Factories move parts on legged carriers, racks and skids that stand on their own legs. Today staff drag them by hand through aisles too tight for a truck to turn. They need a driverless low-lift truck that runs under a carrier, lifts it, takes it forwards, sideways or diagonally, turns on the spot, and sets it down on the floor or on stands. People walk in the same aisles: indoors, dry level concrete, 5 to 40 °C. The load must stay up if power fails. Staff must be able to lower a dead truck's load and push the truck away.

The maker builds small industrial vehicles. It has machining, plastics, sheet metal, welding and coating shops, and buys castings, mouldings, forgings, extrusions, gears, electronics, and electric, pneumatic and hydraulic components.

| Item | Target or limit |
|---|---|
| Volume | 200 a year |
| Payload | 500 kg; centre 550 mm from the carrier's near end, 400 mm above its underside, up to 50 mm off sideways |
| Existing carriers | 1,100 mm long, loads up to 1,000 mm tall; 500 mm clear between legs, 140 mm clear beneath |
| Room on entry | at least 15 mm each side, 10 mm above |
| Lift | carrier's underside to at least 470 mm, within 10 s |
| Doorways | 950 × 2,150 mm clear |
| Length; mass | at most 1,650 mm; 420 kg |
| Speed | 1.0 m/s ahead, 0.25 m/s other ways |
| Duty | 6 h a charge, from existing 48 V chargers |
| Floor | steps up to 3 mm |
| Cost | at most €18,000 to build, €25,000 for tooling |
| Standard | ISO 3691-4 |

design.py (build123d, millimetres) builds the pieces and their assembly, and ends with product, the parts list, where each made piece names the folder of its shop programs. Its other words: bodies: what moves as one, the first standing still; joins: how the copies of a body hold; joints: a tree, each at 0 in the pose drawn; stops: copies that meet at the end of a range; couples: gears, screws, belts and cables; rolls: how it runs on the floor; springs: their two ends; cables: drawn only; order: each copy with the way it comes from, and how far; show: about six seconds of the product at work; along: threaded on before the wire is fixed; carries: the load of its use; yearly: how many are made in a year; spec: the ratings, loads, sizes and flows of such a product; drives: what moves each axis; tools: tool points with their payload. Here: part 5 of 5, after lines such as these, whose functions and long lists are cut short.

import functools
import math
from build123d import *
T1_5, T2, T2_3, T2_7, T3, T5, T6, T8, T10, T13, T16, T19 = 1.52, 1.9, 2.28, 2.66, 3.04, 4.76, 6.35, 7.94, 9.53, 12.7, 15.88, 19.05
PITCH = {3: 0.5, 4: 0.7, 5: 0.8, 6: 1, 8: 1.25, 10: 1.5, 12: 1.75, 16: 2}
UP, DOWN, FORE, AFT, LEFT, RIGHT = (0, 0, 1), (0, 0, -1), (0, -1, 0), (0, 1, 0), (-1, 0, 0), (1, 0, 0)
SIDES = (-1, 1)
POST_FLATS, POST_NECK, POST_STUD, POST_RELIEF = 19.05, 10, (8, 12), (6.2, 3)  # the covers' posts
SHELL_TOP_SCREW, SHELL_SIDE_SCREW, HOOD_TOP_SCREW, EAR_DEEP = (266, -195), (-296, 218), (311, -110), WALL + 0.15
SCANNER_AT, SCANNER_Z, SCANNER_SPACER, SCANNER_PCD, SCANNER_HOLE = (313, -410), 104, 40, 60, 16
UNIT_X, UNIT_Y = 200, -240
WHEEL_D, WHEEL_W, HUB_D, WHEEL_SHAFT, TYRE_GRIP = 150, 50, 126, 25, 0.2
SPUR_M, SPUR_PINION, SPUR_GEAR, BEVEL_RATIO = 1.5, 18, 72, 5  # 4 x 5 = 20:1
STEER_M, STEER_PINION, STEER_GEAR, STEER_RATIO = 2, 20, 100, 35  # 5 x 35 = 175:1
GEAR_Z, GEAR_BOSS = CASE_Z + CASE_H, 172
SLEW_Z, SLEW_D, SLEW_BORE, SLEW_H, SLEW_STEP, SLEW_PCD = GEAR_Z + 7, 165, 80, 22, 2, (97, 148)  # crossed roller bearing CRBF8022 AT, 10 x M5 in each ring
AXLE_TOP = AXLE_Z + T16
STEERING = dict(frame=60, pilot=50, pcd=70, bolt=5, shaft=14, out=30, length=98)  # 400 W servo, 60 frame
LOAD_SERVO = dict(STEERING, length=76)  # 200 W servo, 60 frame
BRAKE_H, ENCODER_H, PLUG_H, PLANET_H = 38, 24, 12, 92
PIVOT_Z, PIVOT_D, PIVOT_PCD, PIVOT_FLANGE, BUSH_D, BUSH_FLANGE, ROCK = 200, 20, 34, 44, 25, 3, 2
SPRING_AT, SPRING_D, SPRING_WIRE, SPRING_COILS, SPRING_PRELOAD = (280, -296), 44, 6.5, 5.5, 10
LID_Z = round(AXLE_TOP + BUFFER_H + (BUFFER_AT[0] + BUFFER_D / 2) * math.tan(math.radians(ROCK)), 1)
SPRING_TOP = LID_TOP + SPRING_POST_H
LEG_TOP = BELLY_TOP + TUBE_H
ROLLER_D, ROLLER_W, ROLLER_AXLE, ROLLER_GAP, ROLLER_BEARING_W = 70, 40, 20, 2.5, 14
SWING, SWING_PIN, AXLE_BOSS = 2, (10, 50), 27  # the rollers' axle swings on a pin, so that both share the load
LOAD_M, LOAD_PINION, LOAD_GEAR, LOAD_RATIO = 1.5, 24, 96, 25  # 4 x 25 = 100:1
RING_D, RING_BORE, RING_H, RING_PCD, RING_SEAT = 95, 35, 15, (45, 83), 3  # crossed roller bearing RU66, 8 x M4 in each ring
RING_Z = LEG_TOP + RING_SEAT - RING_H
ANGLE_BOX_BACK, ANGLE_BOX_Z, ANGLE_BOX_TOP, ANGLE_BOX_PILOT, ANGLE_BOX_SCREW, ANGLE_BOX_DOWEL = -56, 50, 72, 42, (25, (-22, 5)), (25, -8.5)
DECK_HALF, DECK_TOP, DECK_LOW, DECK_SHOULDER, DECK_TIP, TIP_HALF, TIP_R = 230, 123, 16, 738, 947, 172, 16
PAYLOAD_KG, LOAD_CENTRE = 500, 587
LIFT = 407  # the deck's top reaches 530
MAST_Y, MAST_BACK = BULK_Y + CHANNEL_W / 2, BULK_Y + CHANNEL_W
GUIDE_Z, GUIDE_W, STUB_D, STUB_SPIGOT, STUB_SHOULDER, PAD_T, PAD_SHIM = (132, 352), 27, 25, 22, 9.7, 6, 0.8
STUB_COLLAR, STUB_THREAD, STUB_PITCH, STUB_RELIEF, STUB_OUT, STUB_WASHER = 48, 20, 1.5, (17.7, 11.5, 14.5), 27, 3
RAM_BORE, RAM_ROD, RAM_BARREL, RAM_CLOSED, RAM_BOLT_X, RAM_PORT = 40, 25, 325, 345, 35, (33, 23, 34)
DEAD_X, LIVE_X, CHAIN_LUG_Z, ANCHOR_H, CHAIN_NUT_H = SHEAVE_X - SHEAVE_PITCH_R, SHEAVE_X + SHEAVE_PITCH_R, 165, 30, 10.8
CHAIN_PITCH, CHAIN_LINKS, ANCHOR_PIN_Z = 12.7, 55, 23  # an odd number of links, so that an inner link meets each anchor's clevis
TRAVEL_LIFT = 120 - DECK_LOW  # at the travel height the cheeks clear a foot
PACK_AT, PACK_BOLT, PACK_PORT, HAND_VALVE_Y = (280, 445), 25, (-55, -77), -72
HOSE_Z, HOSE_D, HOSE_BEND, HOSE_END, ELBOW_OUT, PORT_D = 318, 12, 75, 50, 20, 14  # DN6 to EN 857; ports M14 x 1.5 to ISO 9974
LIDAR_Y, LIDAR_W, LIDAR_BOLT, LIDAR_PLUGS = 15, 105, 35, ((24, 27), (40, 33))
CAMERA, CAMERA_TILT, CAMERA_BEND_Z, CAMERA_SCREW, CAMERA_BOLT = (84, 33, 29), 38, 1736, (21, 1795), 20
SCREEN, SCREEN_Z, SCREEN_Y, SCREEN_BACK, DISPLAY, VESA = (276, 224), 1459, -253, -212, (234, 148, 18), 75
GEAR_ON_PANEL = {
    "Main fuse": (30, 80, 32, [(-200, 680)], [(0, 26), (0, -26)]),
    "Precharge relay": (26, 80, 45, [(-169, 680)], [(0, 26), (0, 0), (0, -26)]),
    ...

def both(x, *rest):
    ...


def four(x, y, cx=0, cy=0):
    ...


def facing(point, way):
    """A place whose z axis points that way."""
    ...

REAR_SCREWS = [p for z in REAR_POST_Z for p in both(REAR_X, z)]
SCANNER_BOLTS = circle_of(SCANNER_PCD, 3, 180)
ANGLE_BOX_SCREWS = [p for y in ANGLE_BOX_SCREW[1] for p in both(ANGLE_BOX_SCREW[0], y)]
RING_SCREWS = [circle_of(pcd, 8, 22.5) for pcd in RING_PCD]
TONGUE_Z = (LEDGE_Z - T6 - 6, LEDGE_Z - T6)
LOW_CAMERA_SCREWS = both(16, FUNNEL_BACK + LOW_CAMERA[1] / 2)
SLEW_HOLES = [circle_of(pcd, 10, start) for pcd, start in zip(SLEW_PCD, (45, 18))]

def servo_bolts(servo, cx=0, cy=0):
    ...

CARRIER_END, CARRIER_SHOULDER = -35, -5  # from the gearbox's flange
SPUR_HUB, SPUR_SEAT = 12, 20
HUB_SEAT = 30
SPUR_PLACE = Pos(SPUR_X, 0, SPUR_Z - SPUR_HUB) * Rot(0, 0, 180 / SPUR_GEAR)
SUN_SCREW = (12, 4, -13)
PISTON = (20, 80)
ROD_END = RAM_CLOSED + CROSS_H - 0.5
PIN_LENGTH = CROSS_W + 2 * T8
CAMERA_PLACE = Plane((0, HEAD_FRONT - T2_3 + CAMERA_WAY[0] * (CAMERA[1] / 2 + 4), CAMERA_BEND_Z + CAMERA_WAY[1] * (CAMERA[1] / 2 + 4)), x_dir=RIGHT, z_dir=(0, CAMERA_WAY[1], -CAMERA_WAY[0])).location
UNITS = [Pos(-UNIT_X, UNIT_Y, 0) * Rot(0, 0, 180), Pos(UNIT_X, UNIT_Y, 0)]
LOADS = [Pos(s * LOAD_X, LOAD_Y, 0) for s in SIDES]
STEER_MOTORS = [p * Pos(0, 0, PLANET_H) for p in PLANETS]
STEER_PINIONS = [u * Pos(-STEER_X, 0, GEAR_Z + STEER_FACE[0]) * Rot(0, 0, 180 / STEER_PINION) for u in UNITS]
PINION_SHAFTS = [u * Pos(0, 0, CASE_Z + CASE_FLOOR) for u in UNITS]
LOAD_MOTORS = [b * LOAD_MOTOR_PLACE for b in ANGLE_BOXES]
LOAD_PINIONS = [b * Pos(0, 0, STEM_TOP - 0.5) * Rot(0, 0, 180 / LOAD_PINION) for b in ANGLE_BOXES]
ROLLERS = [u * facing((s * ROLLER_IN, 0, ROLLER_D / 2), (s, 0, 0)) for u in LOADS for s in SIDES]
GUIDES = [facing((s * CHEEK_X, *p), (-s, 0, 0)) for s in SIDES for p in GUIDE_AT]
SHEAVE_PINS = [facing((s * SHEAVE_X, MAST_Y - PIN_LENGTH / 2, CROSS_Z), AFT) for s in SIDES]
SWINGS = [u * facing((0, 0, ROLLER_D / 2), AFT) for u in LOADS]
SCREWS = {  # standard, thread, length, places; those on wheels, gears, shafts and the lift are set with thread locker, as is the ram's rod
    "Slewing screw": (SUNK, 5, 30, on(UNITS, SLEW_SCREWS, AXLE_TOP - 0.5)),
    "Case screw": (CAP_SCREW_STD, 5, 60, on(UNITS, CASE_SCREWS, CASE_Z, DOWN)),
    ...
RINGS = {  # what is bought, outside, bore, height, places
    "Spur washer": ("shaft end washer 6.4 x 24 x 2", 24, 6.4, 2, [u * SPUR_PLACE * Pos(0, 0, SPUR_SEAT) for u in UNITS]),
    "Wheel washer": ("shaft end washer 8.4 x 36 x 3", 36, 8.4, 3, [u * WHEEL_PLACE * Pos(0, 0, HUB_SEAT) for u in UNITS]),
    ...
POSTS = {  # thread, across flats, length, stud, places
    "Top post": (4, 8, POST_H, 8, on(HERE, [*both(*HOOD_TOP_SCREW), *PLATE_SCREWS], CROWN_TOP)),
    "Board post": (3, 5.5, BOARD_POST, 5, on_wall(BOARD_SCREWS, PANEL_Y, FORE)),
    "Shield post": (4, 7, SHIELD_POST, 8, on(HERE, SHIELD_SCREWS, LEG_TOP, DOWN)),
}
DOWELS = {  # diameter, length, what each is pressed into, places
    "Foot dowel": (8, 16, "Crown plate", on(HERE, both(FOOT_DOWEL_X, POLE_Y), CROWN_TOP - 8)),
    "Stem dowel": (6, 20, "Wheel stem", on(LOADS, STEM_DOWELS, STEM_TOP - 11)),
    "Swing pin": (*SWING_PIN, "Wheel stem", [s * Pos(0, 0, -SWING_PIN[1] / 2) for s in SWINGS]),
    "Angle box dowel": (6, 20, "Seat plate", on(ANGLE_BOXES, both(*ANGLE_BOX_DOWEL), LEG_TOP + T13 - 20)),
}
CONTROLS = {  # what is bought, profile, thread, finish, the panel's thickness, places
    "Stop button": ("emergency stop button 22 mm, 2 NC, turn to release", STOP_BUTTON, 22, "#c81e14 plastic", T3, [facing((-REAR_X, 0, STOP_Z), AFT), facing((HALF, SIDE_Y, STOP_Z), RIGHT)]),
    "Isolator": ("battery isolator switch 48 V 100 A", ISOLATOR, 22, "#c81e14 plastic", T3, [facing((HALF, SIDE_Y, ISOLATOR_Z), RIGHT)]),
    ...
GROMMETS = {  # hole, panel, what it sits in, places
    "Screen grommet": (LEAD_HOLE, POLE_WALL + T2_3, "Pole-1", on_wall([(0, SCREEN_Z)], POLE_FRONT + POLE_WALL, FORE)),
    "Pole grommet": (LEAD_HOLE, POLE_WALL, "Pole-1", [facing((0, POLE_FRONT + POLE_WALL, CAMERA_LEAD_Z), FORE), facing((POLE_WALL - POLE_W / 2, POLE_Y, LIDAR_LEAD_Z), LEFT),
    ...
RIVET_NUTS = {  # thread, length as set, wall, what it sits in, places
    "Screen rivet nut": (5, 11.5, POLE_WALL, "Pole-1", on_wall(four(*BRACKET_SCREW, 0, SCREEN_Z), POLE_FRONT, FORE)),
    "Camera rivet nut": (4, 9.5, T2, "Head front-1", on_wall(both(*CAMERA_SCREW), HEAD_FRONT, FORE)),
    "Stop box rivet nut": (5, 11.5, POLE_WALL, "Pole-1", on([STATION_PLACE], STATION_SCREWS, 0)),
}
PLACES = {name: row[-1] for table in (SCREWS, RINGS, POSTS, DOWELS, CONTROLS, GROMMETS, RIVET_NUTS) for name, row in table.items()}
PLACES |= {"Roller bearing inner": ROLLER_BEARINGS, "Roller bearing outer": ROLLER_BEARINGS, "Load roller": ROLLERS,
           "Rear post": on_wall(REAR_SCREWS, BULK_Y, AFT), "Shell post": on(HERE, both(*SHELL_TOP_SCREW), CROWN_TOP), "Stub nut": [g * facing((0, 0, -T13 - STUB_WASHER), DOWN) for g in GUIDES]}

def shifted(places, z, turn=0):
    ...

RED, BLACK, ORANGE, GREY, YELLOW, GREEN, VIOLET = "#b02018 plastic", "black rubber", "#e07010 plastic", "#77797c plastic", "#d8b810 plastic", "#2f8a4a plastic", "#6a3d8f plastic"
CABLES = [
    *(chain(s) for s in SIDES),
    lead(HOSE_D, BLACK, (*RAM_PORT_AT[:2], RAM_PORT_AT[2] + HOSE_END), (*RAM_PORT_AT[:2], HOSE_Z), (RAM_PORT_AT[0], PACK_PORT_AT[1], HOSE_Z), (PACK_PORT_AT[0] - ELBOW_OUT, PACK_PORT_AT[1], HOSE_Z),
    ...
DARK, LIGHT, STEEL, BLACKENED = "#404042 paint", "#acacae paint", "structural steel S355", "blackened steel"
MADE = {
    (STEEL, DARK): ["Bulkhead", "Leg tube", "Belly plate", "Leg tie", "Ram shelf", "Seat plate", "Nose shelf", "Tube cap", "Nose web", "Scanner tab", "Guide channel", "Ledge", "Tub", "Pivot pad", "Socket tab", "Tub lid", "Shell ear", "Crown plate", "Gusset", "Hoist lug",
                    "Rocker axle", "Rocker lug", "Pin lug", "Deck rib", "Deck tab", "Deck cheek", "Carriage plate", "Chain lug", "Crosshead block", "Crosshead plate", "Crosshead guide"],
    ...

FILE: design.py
def thread(d, start, end, male=False, pitch=None):
    return {"male": male, "d": d, "pitch": pitch or PITCH[d], "from": list(start), "to": list(end)}


def threads_at(d, points, z0, z1):
    return [thread(d, (*p, z0), (*p, z1)) for p in points]


def bought(what, grams, finish="#2b2b2d plastic", material="steel", threads=()):
    return {"bought": what, "grams": grams, "finish": finish, "material": material, **({"threads": list(threads)} if threads else {})}


def unit(what, **parts):
    """The parts of one bought unit: grams, finish, and tapped holes."""
    return {name.replace("_", " "): bought(what, row[0], row[1], row[2], *row[3:]) for name, row in parts.items()}


ALU, MOTOR_BLACK = ("aluminium", "aluminium"), ("#232325 paint", "aluminium")
BRIGHT = ("steel", "steel")
CLAMP_THREAD = [thread(4, (SUN_SCREW[0], -0.6, SUN_SCREW[2]), (SUN_SCREW[0], -12, SUN_SCREW[2]))]
PORT_THREAD = [thread(PORT_D, (0, 0, 0), (0, 0, -11), True, 1.5)]
PIECES = {
    **{name: {"folder": name.lower().replace(" ", "_"), "material": material, "finish": finish} for (material, finish), names in MADE.items() for name in names},
    **{name: {"bought": f"{standard} M{d}x{length}", "finish": BLACKENED} for name, (standard, d, length, _) in SCREWS.items()},
    **{name: {"bought": row[0], "finish": BLACKENED, "material": "steel"} for name, row in RINGS.items()},
    **{name: {"bought": f"hexagon spacer M{d} x {length:g}, male and female", "finish": "zinc steel", "material": "steel",
              "threads": [thread(d, (0, 0, 0), (0, 0, -stud), True), thread(d, (0, 0, length), (0, 0, length - min(length - 2, 2.5 * d)))]} for name, (d, _, length, stud, _) in POSTS.items()},
    **{name: bought(what, 3 * d, finish, "plastic", [thread(d, (0, 0, 0), (0, 0, -18), True, 1)]) for name, (what, _, d, finish, _, _) in CONTROLS.items()},
    **{name + " nut": bought(f"panel nut M{row[2]} x 1", 5, "zinc steel", "steel", [thread(row[2], (0, 0, 0), (0, 0, 3.5), pitch=1)]) for name, row in CONTROLS.items()},
    **{name: {"bought": f"rubber grommet for a {hole} mm hole, {panel:.1f} mm panel", "finish": "black rubber", "material": "rubber"} for name, (hole, panel, *_) in GROMMETS.items()},
    **{name: {"bought": f"blind rivet nut M{d}, small sunk head", "finish": "zinc steel", "material": "steel", "set": True, "threads": [thread(d, (0, 0, 0), (0, 0, -length))]} for name, (d, length, *_) in RIVET_NUTS.items()},
    **{f"{name} bearing {ring}": {"bought": f"BEARING {size}"} for name, size in (("Roller", 6204), ("Sheave", 6205)) for ring in ("inner", "outer")},
    **unit("servo motor 48 V 750 W, 2.39 N m at 3000 rpm, with 24 V 2.5 N m spring brake and safety encoder", Traction_stator=(2100, *MOTOR_BLACK), Traction_rotor=(800, *BRIGHT),
           Traction_brake=(650, *BRIGHT), Traction_encoder=(120, "#b02018 plastic", "plastic")),
    **unit("servo motor 48 V 400 W, 1.27 N m at 3000 rpm, with multi-turn absolute safety encoder", Steering_stator=(1000, *MOTOR_BLACK), Steering_rotor=(380, *BRIGHT), Steering_encoder=(100, "#b02018 plastic", "plastic")),
    **unit("servo motor 48 V 200 W, 0.64 N m at 3000 rpm, with multi-turn absolute safety encoder", Swivel_stator=(700, *MOTOR_BLACK), Swivel_rotor=(280, *BRIGHT), Swivel_encoder=(100, "#b02018 plastic", "plastic")),
    **unit("spiral bevel wheel gearbox 5:1, 130 N m, 5.5 kN radial, with 6005 bearings and lip seals", Bevel_gearbox=(3900, "#4a4d52 paint", "cast iron"),
           Bevel_input=(180, *BRIGHT, [thread(6, (0, 0, SPUR_SEAT - 0.5), (0, 0, SPUR_SEAT - 20))]), Bevel_output=(560, *BRIGHT, [thread(8, (0, 0, HUB_SEAT - 0.5), (0, 0, HUB_SEAT - 20))])),
    **unit("planetary gearbox 35:1, 60 frame, 45 N m", Planetary_gearbox=(750, *ALU, threads_at(5, servo_bolts(STEERING), PLANET_H, PLANET_H - 12)),
           Planet_carrier=(420, *BRIGHT, threads_at(5, [(0, 0)], CARRIER_END, CARRIER_END + 13)), Sun_shaft=(90, *BRIGHT, CLAMP_THREAD)),
    **unit("right-angle hypoid gearbox 25:1, 60 frame, 20 N m", Angle_output=(170, *BRIGHT), Angle_input=(90, *BRIGHT, CLAMP_THREAD),
           Angle_gearbox=(750, *ALU, [*threads_at(5, ANGLE_BOX_SCREWS, ANGLE_BOX_TOP, ANGLE_BOX_TOP - 12), *(thread(5, (x, ANGLE_BOX_BACK, ANGLE_BOX_Z + z), (x, ANGLE_BOX_BACK + 12, ANGLE_BOX_Z + z)) for x, z in servo_bolts(LOAD_SERVO))])),
    **unit("crossed roller slewing bearing CRBF8022 AT, 80 x 165 x 22, sealed", Slewing_inner_ring=(1050, *BRIGHT, threads_at(5, SLEW_HOLES[0], SLEW_H, 0)),
           Slewing_outer_ring=(1600, *BRIGHT, threads_at(5, SLEW_HOLES[1], 0, SLEW_H))),
    **unit("crossed roller slewing bearing RU66, 35 x 95 x 15, sealed", Swivel_inner_ring=(210, *BRIGHT, threads_at(4, RING_SCREWS[0], 0, RING_H)), Swivel_outer_ring=(410, *BRIGHT)),
    **unit("single-acting hydraulic cylinder 40/25 x 204, 160 bar, with hose-burst valve", Ram_barrel=(3000, BLACKENED, "steel", [thread(PORT_D, RAM_PORT, (*RAM_PORT[:2], RAM_PORT[2] - 13), pitch=1.5)]),
           Ram_rod=(1680, "chrome", "steel", [thread(8, (0, 0, ROD_END), (0, 0, ROD_END - 20))])),
    **unit("navigation lidar 360 degrees, 24 V 10 W, Ethernet", Lidar=(700, "#38383a paint", "aluminium", threads_at(5, four(LIDAR_BOLT, LIDAR_BOLT), 0, 10)),
           Lidar_window=(90, "#f05a0a plastic", "plastic"), Lidar_cap=(40, "#15151a plastic", "plastic")),
    **unit("touchscreen 10.1 inch, 24 V 12 W, VESA 75", Touchscreen=(1300, "#343436 plastic", "plastic", threads_at(4, four(VESA / 2, VESA / 2), 0, 9)), Display_glass=(210, "#939395 paint", "glass"),
           Display_tape=(3, "black rubber", "rubber")),
    "Drive tyre": bought("press-on polyurethane tyre 150 x 50 on a steel band, 550 kg", 620, "#7a2a1c plastic", "polyurethane"),
    "Load roller": bought("polyurethane load roller 70 x 40 on a steel core, two seats for 6204, 250 kg", 400, "#7a2a1c plastic", "polyurethane"),
    "Rocker bush": bought("flanged bronze bush 20 x 25 x 21", 35, "phosphor bronze", "bronze"),
    "Rocker buffer": bought("rubber buffer 30 x 20, M8 stud", 30, "black rubber", "rubber", [thread(8, (0, 0, 0), (0, 0, -10), True)]),
    "Zero switch": bought("inductive proximity switch M8 24 V with lock nut", 20, "stainless steel", "steel", [thread(8, (0, 0, 0), (0, 0, AXLE_TOP - GEAR_Z - 25.5), True, 1)]),
    **{name: {"bought": f"ISO2338 {d}x{length}"} for name, (d, length, *_) in DOWELS.items()},
    "Angle box dowel": bought("ISO 8735 pull dowel 6 x 20, tapped M4", 4, *BRIGHT),
    **unit("emergency stop button in a surface box, 2 NC, turn to release", Stop_box=(110, YELLOW, "plastic"), Stop_box_button=(40, "#c81e14 plastic", "plastic")),
    "Hose end": bought("hose end DN6 on a straight stud M14 x 1.5, crimped on 510 mm of hose EN 857 1SC 225 bar", 75, "zinc steel", "steel", PORT_THREAD),
    "Hose elbow": bought("hose end DN6 on an adjustable stud elbow M14 x 1.5", 110, "zinc steel", "steel", PORT_THREAD),
    "Stub nut": {"bought": f"ISO4035 M{STUB_THREAD}x{STUB_PITCH}"},  # class 05, set with thread locker
    "Anchor nut": {"bought": "ISO4035 M12"},
    "Chain nut": {"bought": "ISO4032 M12"},
    "Terminal nut": {"bought": "ISO4032 M5"},
    "Chain anchor": bought(f"leaf chain anchor bolt M12 with clevis pin, two to each length of BL422, {CHAIN_LINKS} links, {CHAIN_LINKS * CHAIN_PITCH:g} mm", 90, BLACKENED, "steel", [thread(12, (0, 0, 0), (0, 0, -45), True)]),
    "Carrier end": bought("end bracket with strain relief, two to a 330 mm plastic cable carrier 8 x 8, radius 25", 6, "black plastic", "plastic"),
    "Height encoder": bought("draw-wire encoder 750 mm, 24 V, 0 to 10 V out", 150, *ALU),
    "Limit switch": bought("flat inductive safety switch 52 x 30 x 14, 24 V, 10 mm range, two outputs, no contact", 45, YELLOW, "plastic"),
    "Power pack": bought("hydraulic power pack 48 V 0.8 kW, 1.0 cc gear pump, 0.7 l tank, relay, relief, check and lowering valves, and a throttled hand lowering valve", 7500, "#55585c paint", "steel",
                         [*(thread(10, p, (p[0], -18, 0)) for p in both(PACK_BOLT, 0, 0)), thread(PORT_D, (*PACK_PORT, 0), (PACK_PORT[0] + 13, PACK_PORT[1], 0), pitch=1.5)]),
    "Bumper": bought("safety switch edge 31 x 25, formed to a U, 8.2 kilohm end resistor", 1100, "black rubber", "rubber"),
    "Light strip": bought("LED strip 24 V 1 W, green, self-adhesive", 6, "#30e050 plastic", "plastic"),
    "Low camera": bought("obstacle depth camera 24 V 3 W, power over Ethernet", 60, "#18181a plastic", "aluminium", threads_at(3, LOW_CAMERA_SCREWS, TONGUE_Z[0], TONGUE_Z[0] - 8)),
    "Safety scanner": bought("safety laser scanner 275 degrees, 24 V 4 W", 800, "#19191b plastic", "aluminium", threads_at(5, SCANNER_BOLTS, LID_Z - SCANNER_SPACER, LID_Z - SCANNER_SPACER - 12)),
    "Call antenna": bought("stub antenna 868 MHz for call buttons and doors, M16 stud", 90, "#4a4a4c paint", "brass", [thread(16, (0, 0, 0), (0, 0, 12), True, 1.5)]),
    **{name: bought("solid-state safety laser scanner 150 degrees, 1.1 m field, 24 V 3 W, two safe outputs", 170, material="plastic") for name in ("Tip sensor", "Flank scanner")},
    "Depth camera": bought("depth camera USB 5 V 3 W", 110, "#303032 paint", "aluminium", threads_at(4, both(CAMERA_BOLT, 0), 0, 8)),
    "Battery": bought("LiFePO4 battery 48 V 40 Ah, 90 A peak, in a steel case, with handles, shrouded plugs, protection, thermistor and switched charge port", 24000, "#24466e paint"),
    "Main fuse": bought("fuse 63 A 80 V in a covered holder", 120, material="plastic"),
    "Contactor": bought("safety contactor 48 V 100 A, coil 24 V, with mirror and auxiliary contacts", 450, material="plastic"),
    "Precharge relay": bought("precharge relay 48 V with 22 ohm 50 W resistor, coil 24 V", 140, material="plastic"),
    "Fuse block": bought("covered two-pole distribution block 24 V, five fused ways", 120, "#77797c plastic", "plastic"),
    "Busbar": bought("covered two-pole busbar 48 V 150 A, with four 40 A branch fuses", 400, "#77797c plastic", "plastic"),
    "Converter": bought("DC converter 48 V to 24 V 240 W, fused, with remote on and off, 2 mA when off", 600, *ALU),
    "Servo driver": bought("two-axis servo driver 48 V, 2 x 20 A, 60 A peak, 24 V logic and brake outputs with release input, safe stop, speed, position and torque off, CANopen", 1000, "#2d3138 paint", "aluminium"),
    "Computer": bought("fanless navigation computer 24 V 25 W, with Wi-Fi, call radio, CANopen master and two 24 V outputs", 900, *ALU),
    "Safety controller": bought("safety controller 24 V 5 W, two channels, PL d, with speed and direction monitoring", 350, YELLOW, "plastic"),
    "Network switch": bought("Ethernet switch 24 V 3 W, one port with power over Ethernet", 150, "#2d3138 paint", "aluminium"),
    "Inertial sensor": bought("inertial sensor 5 V 0.5 W", 50, "#c06018 paint", "aluminium"),
    "Antenna": bought("dual-band Wi-Fi puck antenna, M10 stud", 30, material="plastic", threads=[thread(10, (0, 0, 0), (0, 0, -T13 - 4), True, 1)]),
    "Antenna nut": bought("panel nut M10 x 1", 2, "zinc steel", "steel", [thread(10, (0, 0, 0), (0, 0, 3), pitch=1)]),
}
STUD_THREAD = [thread(POST_STUD[0], (0, 0, -POST_RELIEF[1]), (0, 0, -POST_STUD[1]), True)]
for name, threads in {"Ram shelf": threads_at(12, both(DEAD_X, MAST_Y), 0, T16), "Rear post": STUD_THREAD, "Shell post": STUD_THREAD,
                      "Crown plate": threads_at(POST_STUD[0], both(*SHELL_TOP_SCREW), T13, 0), "Bulkhead": [thread(POST_STUD[0], (x, 0, z), (x, -T13, z)) for x, z in REAR_SCREWS],
                      "Stub axle": [thread(STUB_THREAD, (0, 0, -STUB_RELIEF[2]), (0, 0, -STUB_OUT), True, STUB_PITCH)]}.items():
    PIECES[name]["threads"] = threads


def copies(name, *numbers):
    return [f"{name}-{n}" for n in numbers or range(1, len(PLACES[name]) + 1)]


def one(*names):
    return [f"{name}-1" for name in names]


def two(*names):
    return [f"{name}-{n}" for name in names for n in (1, 2)]


def share(k, *names, of=2):
    """The copies that belong to the kth of two (or of four) like sub-assemblies."""
    each = lambda name: len(PLACES[name]) // of if name in PLACES else 1
    return [f"{name}-{k * each(name) + n + 1}" for name in names for n in range(each(name))]


def put(what, way=None, travel=None, path=None):
    what = [what] if isinstance(what, str) else what
    return {"put": what, **({"path": path} if path else {"from": list(way), "travel": travel} if way else {})}


def axis_of(place):
    return [round(v, 5) for v in (place * Pos(0, 0, 1)).position - place.position]


def fit(names, travel=None):
    """Steps that bring screws, washers, spacers and controls home, each along its own axis."""
    names, ways = copies(names) if isinstance(names, str) else names, {}
    for copy in names:
        name, _, n = copy.rpartition("-")
        ways.setdefault(tuple(axis_of(PLACES[name][int(n) - 1])), []).append(copy)
    return [put(some, way, travel or (SCREWS[name][2] + 3 if name in SCREWS else 14)) for way, some in ways.items()]


def group(name, first, *steps):
    return {"group": name, "steps": [put(first), *steps]}


def hinge(name, on_body, place, span=None, **more):
    return {"name": name, "type": "hinge", "on": on_body, "moves": name, "at": list(place.position), "axis": axis_of(place), **({"range": span} if span else {}), **more}


def spindle(place):
    return facing(place.position, RIGHT)


RIBS = copies("Deck rib", 1, 2, 3)
WELDS = [("Bulkhead-1", [*two("Leg tube", "Guide channel", "Gusset", "Hoist lug", "Scanner tab"), *one("Ram shelf", "Ledge", "Tub", "Tub lid", "Crown plate")]),
         *((tube, one("Belly plate", "Leg tie", "Ram shelf", "Seat plate")) for tube in two("Leg tube")),
         *((f"Tube cap-{n}", [f"Leg tube-{n}", f"Nose web-{n}", "Nose shelf-1"]) for n in (1, 2)), ("Nose shelf-1", two("Nose web")),
         ("Leg tube-1", ["Guide channel-1"]), ("Leg tube-2", ["Guide channel-2"]), ("Leg tie-1", one("Belly plate", "Ram shelf")), ("Ledge-1", one("Skirt", "Tub")),
         ("Tub-1", one("Pivot pad", "Socket tab", "Tub lid")), ("Tub lid-1", two("Shell ear")), ("Crown plate-1", two("Gusset")), ("Rocker axle-1", one("Rocker lug", "Pin lug")),
         *((rib, two("Deck cheek")) for rib in RIBS), ("Deck tab-1", ["Deck cheek-1"]), ("Deck tab-2", ["Deck cheek-2"]), ("Carriage plate-1", two("Deck cheek", "Chain lug")), ("Nose skirt-1", two("Deck cheek")),
         ("Crosshead block-1", one("Crosshead plate", "Crosshead guide")), ("Pole-1", one("Pole foot", "Head plate")), ("Head plate-1", one("Head box", "Head front"))]  # MAG fillet welds; TIG on the head
JOINS = [[a, b, "weld"] for a, others in WELDS for b in others]
JOINS += [["Bumper-1", "Bumper rail-1", "glue"], ["Radio window-1", "Top plate-1", "glue"]]
JOINS += [[copy, row[-2], how] for table, how in ((GROMMETS, "snap"), (RIVET_NUTS, "stake")) for name, row in table.items() for copy in copies(name)]
JOINS += [["Rocker bush-1", "Bulkhead-1", "press"], ["Rocker bush-2", "Rocker lug-1", "press"]]
JOINS += [[mount, "Shell-1", "glue"] for mount in two("Shell mount")]
JOINS += [[dowel, DOWELS[name][2] + "-1", "press"] for name in ("Foot dowel", "Angle box dowel") for dowel in copies(name)]
BODIES = {
    "frame": [],
    "axle": [*one("Rocker axle", "Rocker lug", "Pin lug", "Pivot pin"), *share(0, "Pivot screw"), "Rocker bush-2", "Rocker shim-2",
             *two("Rocker buffer", "Spring guide", "Spring guide screw", "Zero switch", "Slewing seat", "Slewing inner ring",
                  "Traction stator", "Traction brake", "Traction encoder", "Planetary gearbox", "Steering stator", "Steering encoder"),
             *(c for name in ("Slewing screw", "Traction motor screw", "Planet screw", "Steering motor screw") for c in copies(name))],
    "deck": [*one("Deck plate", "Nose skirt", "Carriage plate", "Backrest"), *copies("Backrest screw"), *two("Deck cheek", "Deck tab", "Chain lug"), *RIBS, *copies("Deck screw"), *copies("Stub axle", 1, 2, 3, 4), *copies("Thrust pad", 1, 2, 3, 4), *copies("Stub nut"), *copies("Stub washer"),
             *one("Pallet sensor", "Pallet sensor nut", "Carrier end"), *two("Carrier spacer", "Moving end screw"),
             *copies("Pad shim"), *copies("Pad screw"), *copies("Chain anchor", 3, 4), *copies("Anchor nut", 3, 4), *two("Chain nut")],
    "ram": [*one("Ram rod", "Rod washer", "Rod screw", "Crosshead block", "Crosshead plate", "Crosshead guide"), *two("Guide shoe", "Chain keeper", "Keeper screw", "Sheave pin", "Sheave bearing inner", "Sheave washer", "Sheave screw"),
            *copies("Sheave spacer", 1, 2, 3, 4), *copies("Shoe sleeve"), *copies("Shoe screw")],
}

JOINTS = [
    hinge("axle", "frame", facing((0, UNIT_Y, PIVOT_Z), AFT), [-ROCK, ROCK], holds_by="load"),  # the floor under the two drive wheels sets it, against the springs
    {"name": "lift", "type": "slide", "on": "frame", "moves": "deck", "at": [0, MAST_Y, GUIDE_Z[0]], "axis": list(UP), "range": [0, LIFT]},
    {"name": "ram", "type": "slide", "on": "frame", "moves": "ram", "at": [0, MAST_Y, LEG_TOP + PISTON[0]], "axis": list(UP), "range": [0, LIFT / 2]},
]
COUPLES = [{"follows": "ram", "drive": "lift", "ratio": 0.5, "cable": True}]  # it is the ram that leads: the chains double its stroke
DRIVES = [{"joint": "lift", "by": one("Ram barrel", "Ram rod"), "rated": 6200, "peak": 7000, "speed": 50, "brake": True}]  # 110 and 125 bar x 1257 mm2 x 0.9, halved by the chains; the brake is the pack's check valve
WHEELS, AXLE_STEPS, LEG_STEPS, DECK_STEPS, HEAD_STEPS = [], [], [], [], []

for k, (s, side) in enumerate(zip(SIDES, ("left", "right"))):
    n, out = k + 1, (s, 0, 0)
    inward = (-s, 0, 0)
    mine = functools.partial(share, k)
    pair = lambda a, b: [f"{a}-{n}", f"{b}-{n}"]
    BODIES |= {
        f"steer {side}": mine("Slewing outer ring", "Steering gear", "Gear case", "Case lid", "Bevel gearbox", "Case screw", "Case lid screw", "Bevel screw"),
        f"wheel {side}": mine("Bevel output", "Wheel hub", "Drive tyre", "Wheel washer", "Wheel screw"),
        f"spur {side}": mine("Bevel input", "Spur gear", "Spur washer", "Spur screw"),
        f"traction rotor {side}": mine("Traction rotor", "Pinion shaft", "Shaft set screw"),
        f"steer pinion {side}": mine("Planet carrier", "Steering pinion", "Pinion washer", "Pinion screw"),
        f"steer rotor {side}": [*mine("Steering rotor", "Sun shaft"), f"Sun screw-{n}"],
        f"swivel {side}": mine("Swivel inner ring", "Swivel gear", "Wheel stem", "Swing pin", "Stem dowel", "Ring screw", "Stem screw"),
        f"swing {side}": mine("Roller axle", "Roller bearing inner", "Roller spacer", "Roller washer", "Roller screw"),
        f"swivel pinion {side}": mine("Angle output", "Swivel pinion", "Load set screw"),
        f"swivel rotor {side}": [*mine("Swivel rotor", "Angle input"), f"Sun screw-{n + 2}"],
        f"sheave {side}": mine("Sheave", "Sheave bearing outer"),
    }
    JOINTS += [
        hinge(f"steer {side}", "axle", shifted(UNITS, SLEW_Z)[k], [-180, 180]),
        hinge(f"wheel {side}", f"steer {side}", spindle(UNITS[k] * Pos(0, 0, WHEEL_D / 2))),
        hinge(f"spur {side}", f"steer {side}", UNITS[k] * SPUR_PLACE),
        hinge(f"traction rotor {side}", f"steer {side}", PINION_SHAFTS[k]),
        hinge(f"steer pinion {side}", "axle", STEER_PINIONS[k]),
        hinge(f"steer rotor {side}", "axle", STEER_MOTORS[k]),
        hinge(f"swivel {side}", "frame", shifted(LOADS, RING_Z)[k], [-180, 180]),
        hinge(f"swing {side}", f"swivel {side}", SWINGS[k], [-SWING, SWING], holds_by="load"),  # the floor under the two rollers sets it
        hinge(f"swivel pinion {side}", "frame", LOAD_PINIONS[k]),
        hinge(f"swivel rotor {side}", "frame", LOAD_MOTORS[k]),
        hinge(f"sheave {side}", "ram", shifted(SHEAVE_PINS, PIN_LENGTH / 2)[k]),
    ]
    COUPLES += [
        {"follows": f"spur {side}", "drive": f"wheel {side}", "ratio": s * BEVEL_RATIO, "between": pair("Bevel input", "Bevel output"), "unit": True},
        {"follows": f"traction rotor {side}", "drive": f"spur {side}", "ratio": -SPUR_GEAR / SPUR_PINION, "between": pair("Pinion shaft", "Spur gear")},
        {"follows": f"steer pinion {side}", "drive": f"steer {side}", "ratio": -STEER_GEAR / STEER_PINION, "between": pair("Steering pinion", "Steering gear")},
        {"follows": f"steer rotor {side}", "drive": f"steer pinion {side}", "ratio": STEER_RATIO, "between": pair("Sun shaft", "Planet carrier"), "unit": True},
        {"follows": f"swivel pinion {side}", "drive": f"swivel {side}", "ratio": -LOAD_GEAR / LOAD_PINION, "between": pair("Swivel pinion", "Swivel gear")},
        {"follows": f"swivel rotor {side}", "drive": f"swivel pinion {side}", "ratio": LOAD_RATIO, "between": pair("Angle input", "Angle output"), "unit": True},
    ]
    DRIVES += [
        {"joint": f"wheel {side}", "by": pair("Traction stator", "Traction rotor"), "rated": 43, "peak": 120, "speed": 900, "brake": True, "with": f"steer {side}"},  # 2.39 N m x 20 x 0.9
        {"joint": f"steer {side}", "by": pair("Steering stator", "Steering rotor"), "rated": 200, "peak": 200, "speed": 103},  # 1.27 N m x 175 x 0.9; the driver allows no more, to spare the gearbox
        {"joint": f"swivel {side}", "by": pair("Swivel stator", "Swivel rotor"), "rated": 54, "peak": 54, "speed": 60},  # 0.64 N m x 100 x 0.85; limited likewise
    ]
    JOINS += [[*pair(a, b), "press"] for a, b in (("Drive tyre", "Wheel hub"), ("Sheave bearing outer", "Sheave"))]
    JOINS += [[dowel, f"{DOWELS[name][2]}-{n}", "press"] for name in ("Stem dowel", "Swing pin") for dowel in mine(name)]
    JOINS += [[*pair("Sun shaft", "Steering rotor"), "clamp"], [*pair("Angle input", "Swivel rotor"), "clamp"], [*pair("Light strip", "Light lens"), "glue"]]
    WHEELS.append([f"wheel {side}", f"Drive tyre-{n}"])

    AXLE_STEPS += [
        put(mine("Slewing seat"), DOWN, 20), put(mine("Slewing inner ring", "Slewing outer ring"), DOWN, 40), *fit(mine("Slewing screw"), 40),
        group(f"steering drive {side}", mine("Planetary gearbox", "Planet carrier", "Sun shaft"), put(mine("Steering pinion"), DOWN, 45), *fit(mine("Pinion washer")), *fit(mine("Pinion screw"), 20),
              put(mine("Steering stator", "Steering rotor", "Steering encoder"), UP, 40), *fit(mine("Steering motor screw"), 130), *fit([f"Sun screw-{n}"], 40)),
        put(f"@steering drive {side}", UP, 60), *fit(mine("Planet screw"), 220),
        group(f"gear case {side}", mine("Gear case"), put(mine("Bevel gearbox", "Bevel input", "Bevel output"), DOWN, 40),
              *fit(mine("Bevel screw"), 130), put(mine("Spur gear"), UP, 45), *fit(mine("Spur washer"), 25), *fit(mine("Spur screw"), 30), put(mine("Case lid"), UP, 10), *fit(mine("Case lid screw"))),
        put(mine("Steering gear"), DOWN, 60), put(f"@gear case {side}", DOWN, 60), *fit(mine("Case screw"), 190),
        group(f"drive wheel {side}", mine("Wheel hub"), put(mine("Drive tyre"), out, 60)),
        put(f"@drive wheel {side}", path=[[-s * 32, 0, 0], [0, 0, -160]]), *fit(mine("Wheel washer"), 25), *fit(mine("Wheel screw"), 40),
        group(f"traction drive {side}", mine("Traction stator", "Traction rotor", "Traction brake", "Traction encoder"), put(mine("Pinion shaft"), DOWN, 45), *fit(mine("Shaft set screw"))),
        put(f"@traction drive {side}", UP, 100), *fit(mine("Traction motor screw"), 200),
    ]
    rollers = []
    for j, hand in ((2 * k, "a"), (2 * k + 1, "b")):
        of_roller, way, name = functools.partial(share, j, of=4), axis_of(ROLLERS[j]), f"roller {side} {hand}"
        BODIES[name] = of_roller("Load roller", "Roller bearing outer")
        JOINTS.append(hinge(name, f"swing {side}", spindle(ROLLERS[j] * Pos(0, 0, ROLLER_W / 2))))
        JOINS += [[ring, f"Load roller-{j + 1}", "press"] for ring in of_roller("Roller bearing outer")]
        WHEELS.append([name, f"Load roller-{j + 1}"])
        bearing = lambda b: copies("Roller bearing inner", b) + copies("Roller bearing outer", b)
        rollers += [group(name, of_roller("Load roller"), put(bearing(2 * j + 1), [-v for v in way], 20), put(of_roller("Roller spacer"), way, 35), put(bearing(2 * j + 2), way, 20)),
                    put(f"@{name}", way, 45), *fit(of_roller("Roller washer")), *fit(of_roller("Roller screw"))]

        name = f"guide roller {side} {hand}"
        BODIES[name] = of_roller("Guide roller", "Needle bearing")
        JOINTS.append(hinge(name, "deck", spindle(GUIDES[j] * Pos(0, 0, STUB_SHOULDER + GUIDE_W / 2))))
        JOINS.append([*BODIES[name], "press"])
        DECK_STEPS += [group(name, of_roller("Guide roller"), put(of_roller("Needle bearing"), inward, 35), put(of_roller("Stub axle"), out, 50), *fit(of_roller("Pad shim")), put(of_roller("Thrust pad"), inward, 15), *fit(of_roller("Pad screw"))),
                       put(f"@{name}", path=[[-s * (STUB_OUT + 1), 0, 0], [0, -90, 0]])]
    LEG_STEPS += [
        put(mine("Swivel inner ring", "Swivel outer ring"), DOWN, 110), *fit(mine("Seat screw"), 110),
        put(mine("Swivel gear"), DOWN, 100), *fit(mine("Ring screw"), 100),
        group(f"stem {side}", mine("Wheel stem"), *fit(mine("Stem dowel"), 20), put(mine("Roller axle"), out, 80), *fit(mine("Swing pin"), 80), *rollers),
        put(f"@stem {side}", DOWN, 100), *fit(mine("Stem screw"), 90),
        group(f"swivel drive {side}", mine("Angle gearbox", "Angle output", "Angle input"), put(mine("Swivel pinion"), UP, 35), *fit(mine("Load set screw")),
              put(mine("Swivel stator", "Swivel rotor", "Swivel encoder"), FORE, 40), *fit(mine("Load motor screw"), 110), *fit([f"Sun screw-{n + 2}"], 40), put(mine("Gearbox bridge"), UP, 35)),
        put(f"@swivel drive {side}", path=[[0, 0, -1], [0, -110, 0], [0, 0, 110]]), *fit(mine("Angle box dowel"), 25), *fit(mine("Angle box screw")),
    ]
    HEAD_STEPS += [group(f"sheave {side}", mine("Sheave"), put(mine("Sheave bearing inner", "Sheave bearing outer"), AFT, 25), put(f"Sheave spacer-{2 * k + 1}", FORE, 15), put(f"Sheave spacer-{2 * k + 2}", AFT, 15)),
                   put(f"@sheave {side}", out, 80), put(mine("Sheave pin"), FORE, 50), *fit(mine("Sheave washer")), *fit(mine("Sheave screw"))]

ORDER = [  # each weldment is welded, finish-drilled and coated before anything is screwed to it, and the cables are laid as their ends are fitted
    # chassis
    # the leg is welded and its seat plate milled before it is joined to the bulkhead, whose channels are stitch welded against a spacing gauge
    put("Bulkhead-1"),
    group("leg", "Belly plate-1", put(two("Leg tube"), UP, 40), put(two("Tube cap"), AFT, 20), put("Leg tie-1", UP, 100), put("Ram shelf-1", UP, 40), put("Nose shelf-1", AFT, 30), put(two("Nose web"), UP, 50), put("Seat plate-1", UP, 30)),
    put("@leg", AFT, 40), put(two("Guide channel"), AFT, 100), put(two("Scanner tab"), AFT, 60), put("Ledge-1", UP, 720), put("Skirt-1", DOWN, 110), put("Tub-1", UP, 200), put("Pivot pad-1", FORE, 70), put("Socket tab-1", FORE, 70), put("Tub lid-1", FORE, 400),
    put("Shell ear-1", LEFT, 30), put("Shell ear-2", RIGHT, 30), put("Crown plate-1", UP, 30), put(two("Gusset"), FORE, 180), put(two("Hoist lug"), AFT, 90),
    *fit("Bulkhead grommet", 20), *fit("Riser grommet"), *fit(copies("Scanner grommet", 3, 4)),
    # load wheels
    *LEG_STEPS, *fit("Shield post", 100), put("Gear shield-1", DOWN, 80), *fit("Shield screw", 80), put("Tip sensor-1", UP, 70), *fit("Tip sensor screw", 60), put("Leg cover-1", UP, 30), *fit("Leg cover screw"),
    # electrical panel
    put("Inertial sensor-1", UP, 40), *fit("IMU screw", 30),
    group("panel", "Electrical panel-1", put([f"{name}-{n + 1}" for name, row in GEAR_ON_PANEL.items() for n in range(len(row[3]))], FORE, 30), *fit("Device screw", 70), *fit("Board post"), put("IO board-1", FORE, 20), *fit("Board screw")),
    put("@panel", FORE, 400), *fit("Panel screw", 30),
    # rocker with both drive units, from below
    put("Rocker bush-1", FORE, 30),
    group("rocker", "Rocker axle-1", put(one("Rocker lug", "Pin lug"), DOWN, 30), put("Rocker bush-2", FORE, 30), *AXLE_STEPS,
          put(two("Rocker buffer"), UP, 30), put(two("Zero switch"), UP, 40), *fit(two("Spring guide")), *fit(two("Spring guide screw"))),
    put("@rocker", DOWN, 490), put(two("Rocker shim"), DOWN, 220), put("Pivot pin-1", path=[[0, -50, 0], [0, 0, -230]]), put(share(0, "Pivot screw"), path=[[0, -20, 0], [0, 0, -230]]),
    put("Pivot pin-2", FORE, 60), *fit(share(1, "Pivot screw"), 30), put("Call antenna-1", path=[[0, 0, -14], [0, -60, 0]]),
    put(two("Rocker spring"), UP, 100), *fit("Spring post"),
    *(step for n in (1, 2) for step in (group(f"spring cap {n}", f"Spring cap-{n}", *fit([f"Spring guide-{n + 2}"]), *fit([f"Spring guide screw-{n + 2}"])), put(f"@spring cap {n}", UP, 30))), *fit("Spring cap screw"),
    # lift
    put(two("Limit switch"), AFT, 90), *fit("Limit screw", 90), put("Power pack-1", path=[[0, -2, 0], [150, 0, 0]]), *fit("Pack screw", 40), put("Hose elbow-1", LEFT, 20),
    put("Height encoder-1", path=[[0, 0, 5], [0, 110, 0]]), *fit("Encoder screw", 70), put("Carrier end-2", AFT, 90), *fit("Fixed end screw", 90),
    *(step for n in (1, 2) for step in (group(f"dead anchor {n}", f"Chain anchor-{n}", put(f"Anchor nut-{n}", DOWN, 30)), put(f"@dead anchor {n}", UP, 60))),
    group("deck", "Carriage plate-1", put("Deck cheek-1", LEFT, 30), put("Deck cheek-2", RIGHT, 30), put([*RIBS, *two("Deck tab")], UP, 30), put("Nose skirt-1", AFT, 30), put(two("Chain lug"), FORE, 90), *DECK_STEPS, *fit("Stub washer", 20), *fit("Stub nut"),
          put(two("Carrier spacer"), FORE, 10), put("Carrier end-1", FORE, 30), *fit("Moving end screw"),
          *(step for n in (3, 4) for step in (group(f"live anchor {n}", f"Chain anchor-{n}", put(f"Anchor nut-{n}", DOWN, 50)), put(f"@live anchor {n}", UP, 60))), put(two("Chain nut"), DOWN, 30)),
    put(one("Ram barrel", "Ram rod"), path=[[0, 0, 5], [0, 110, 0]]), *fit("Ram screw", 360), put("Hose end-1", UP, 20), put("@deck", UP, 800), put("Deck plate-1", UP, 30), *fit("Deck screw"),
    *fit("Pallet sensor", 45), put("Pallet sensor nut-1", path=[[0, -32, 0], [0, 0, 700]]),
    group("crosshead", "Crosshead block-1", put("Crosshead plate-1", FORE, 20), put("Crosshead guide-1", AFT, 20), *HEAD_STEPS,
          put(two("Chain keeper"), UP, 20), *fit("Keeper screw"), put(two("Guide shoe"), AFT, 20), *fit("Shoe sleeve"), *fit("Shoe screw")), put("@crosshead", UP, 380), *fit("Rod washer"), *fit("Rod screw"),
    *fit("Lift stop", 90), *fit("Stop screw", 90), put("Mast guard-1", AFT, 50), *fit("Guard screw"), put("Backrest-1", AFT, 40), *fit("Backrest screw"),
    # sensors, lights and bumper
    *(step for k, s in enumerate(SIDES) for step in (
        group(f"scanner {k + 1}", share(k, "Safety scanner"), put(share(k, "Scanner spacer"), UP, 30)), put(f"@scanner {k + 1}", (s, 0, 0), 130),
        group(f"light {k + 1}", share(k, "Light lens"), put(share(k, "Light strip"), UP, 20)), put(f"@light {k + 1}", path=[[-s * 10, 10, 0], [0, 0, -90]]), put(share(k, "Lens spacer"), path=[[-s * 18, 18, 0], [0, 0, -95]]))),
    *fit("Scanner screw"), *fit(two("Scanner grommet")), *fit("Lens screw", 90), put(two("Flank scanner"), DOWN, 70), *fit("Flank screw", 70),
    group("low camera", "Camera funnel-1", put("Low camera-1", AFT, 40), *fit("Low camera screw")), put("@low camera", FORE, 70), *fit("Funnel screw", 90),
    group("bumper", "Bumper rail-1", put("Bumper-1", DOWN, 40)), put("@bumper", FORE, 440), *fit("Rail screw"),
    group("charge contacts", "Charge block-1", put(two("Charge contact"), RIGHT, 10), *fit("Contact screw"), *fit("Terminal screw"), put(two("Terminal nut"), LEFT, 15)), put("@charge contacts", RIGHT, 40), *fit("Charge block screw"),
    # battery, antennas and the covers' posts
    put("Battery tray-1", FORE, 190), put("Battery-1", UP, 40), put("Battery strap-1", UP, 283), *fit("Strap screw"),
    put(two("Antenna"), UP, 20), put(two("Antenna nut"), DOWN, 15), put(two("Foot dowel"), UP, 20), *fit("Shell post"), *fit("Top post"), *fit("Rear post"),
    # pole
    group("pole", "Pole-1", put("Pole foot-1", DOWN, 20), put("Head plate-1", UP, 20), put("Head front-1", FORE, 40), put("Head box-1", AFT, 150), *fit("Screen rivet nut"), *fit("Camera rivet nut"), *fit("Stop box rivet nut"), *fit("Pole grommet", 10),
          group("lidar", "Lidar plate-1", put(one("Lidar", "Lidar window", "Lidar cap"), UP, 20), *fit("Lidar screw")), put("@lidar", UP, 30), *fit("Lidar plate screw", 90),
          group("camera", "Camera bracket-1", put("Depth camera-1", axis_of(CAMERA_PLACE), 30), *fit("Camera screw")), put("@camera", path=[[0, 0, -10], [0, -50, 0]]), *fit("Camera bracket screw"),
          put("Screen bracket-1", FORE, 30), *fit("Screen bracket screw", 45), *fit("Screen grommet"), put(one("Touchscreen", "Display glass", "Display tape"), FORE, 30), *fit("Screen screw"),
          put(one("Stop box", "Stop box button"), RIGHT, 30), *fit("Stop box screw", 50)),
    put("@pole", UP, 40), *fit("Foot screw", 35),
    # covers
    group("hood", "Hood-1", put("Seam strip-1", RIGHT, 20), put("Seam strip-2", LEFT, 20), *fit("Seam screw")), put("@hood", AFT, 300), *fit("Hood flange screw"),
    *(step for name, n, reach in (("Stop button", 2, 50), ("Isolator", 1, 56), ("Release switch", 1, 30), ("Pendant socket", 1, 30), ("Rescue socket", 1, 30))
      for step in (*fit([f"{name}-{n}"], 65), put(f"{name} nut-{n}", path=[[-reach, 0, 0], [0, -150, 0]]))),
    group("rear cover", "Rear cover-1", *(step for name in ("Stop button", "Speaker") for step in (*fit(one(name), 65), put(f"{name} nut-1", FORE, 70)))),
    put("@rear cover", AFT, 130), *fit("Rear cover washer"), *fit("Rear cover screw"),
    group("top plate", "Top plate-1", put("Radio window-1", DOWN, 10), *(step for name in ("Key switch", "Start button") for step in (*fit(name, 35), put(f"{name} nut-1", DOWN, 30)))),
    put("@top plate", path=[[0, 0, 40], [0, -180, 0]]), *fit("Top screw"),
    group("shell", "Shell-1", put(two("Shell mount"), DOWN, 20)), put("@shell", path=[[0, 0, 5], [0, -380, 0]]), *fit("Shell washer"), *fit("Shell top screw"), *fit("Side sleeve"), *fit("Shell side screw"),
]
ALL_STEERED = [f"{what} {side}" for what in ("steer", "swivel") for side in ("left", "right")]

product = {
    "name": "Omnidirectional autonomous pallet truck",
    "yearly": 200,
    "pieces": PIECES,
    "bodies": BODIES,
    "joins": JOINS,
    "joints": JOINTS,
    "stops": [{"joint": "axle", "at": ROCK, "between": ["Rocker buffer-1", "Tub lid-1"]}, {"joint": "axle", "at": -ROCK, "between": ["Rocker buffer-2", "Tub lid-1"]},
              *({"joint": f"swing {side}", "at": s * SWING, "between": share(k, "Roller axle", "Wheel stem")} for k, side in enumerate(("left", "right")) for s in SIDES),
              {"joint": "lift", "at": LIFT, "between": one("Chain lug", "Lift stop")}, *({"joint": "ram", "at": end, "between": one("Ram rod", "Ram barrel")} for end in (0, LIFT / 2))],
    "couples": COUPLES,
    "springs": [{"copy": f"Rocker spring-{k + 1}", "from": ["axle", [*p, AXLE_TOP]], "to": ["frame", [*p, SPRING_TOP]]} for k, p in enumerate(both(*SPRING_AT))],
    "drives": DRIVES,
    "rolls": {"along": list(AFT), "wheels": WHEELS},
    "tools": [{"on": "Deck plate-1", "at": [0, LOAD_CENTRE, DECK_TOP], "payload_kg": PAYLOAD_KG}],
    "carries": [{"on": ["Deck plate-1"], "newtons": round(PAYLOAD_KG * 9.81)}],
    "cables": CABLES,
    "order": ORDER,
    "show": [{"move": {"roll": 500}, "seconds": 1.2}, {"move": {"lift": LIFT}, "seconds": 1.3}, {"move": {"roll": 0}, "seconds": 1.1}, {"move": {"lift": TRAVEL_LIFT}, "seconds": 0.9},
             {"move": dict.fromkeys(ALL_STEERED, 90), "seconds": 0.9}, {"move": {**dict.fromkeys(ALL_STEERED, 0), "lift": 0}, "seconds": 0.9}],
    "spec": {"grams": 384000, "volts": 48, "run_hours": 6, "size": [None, None, 1915]},
}
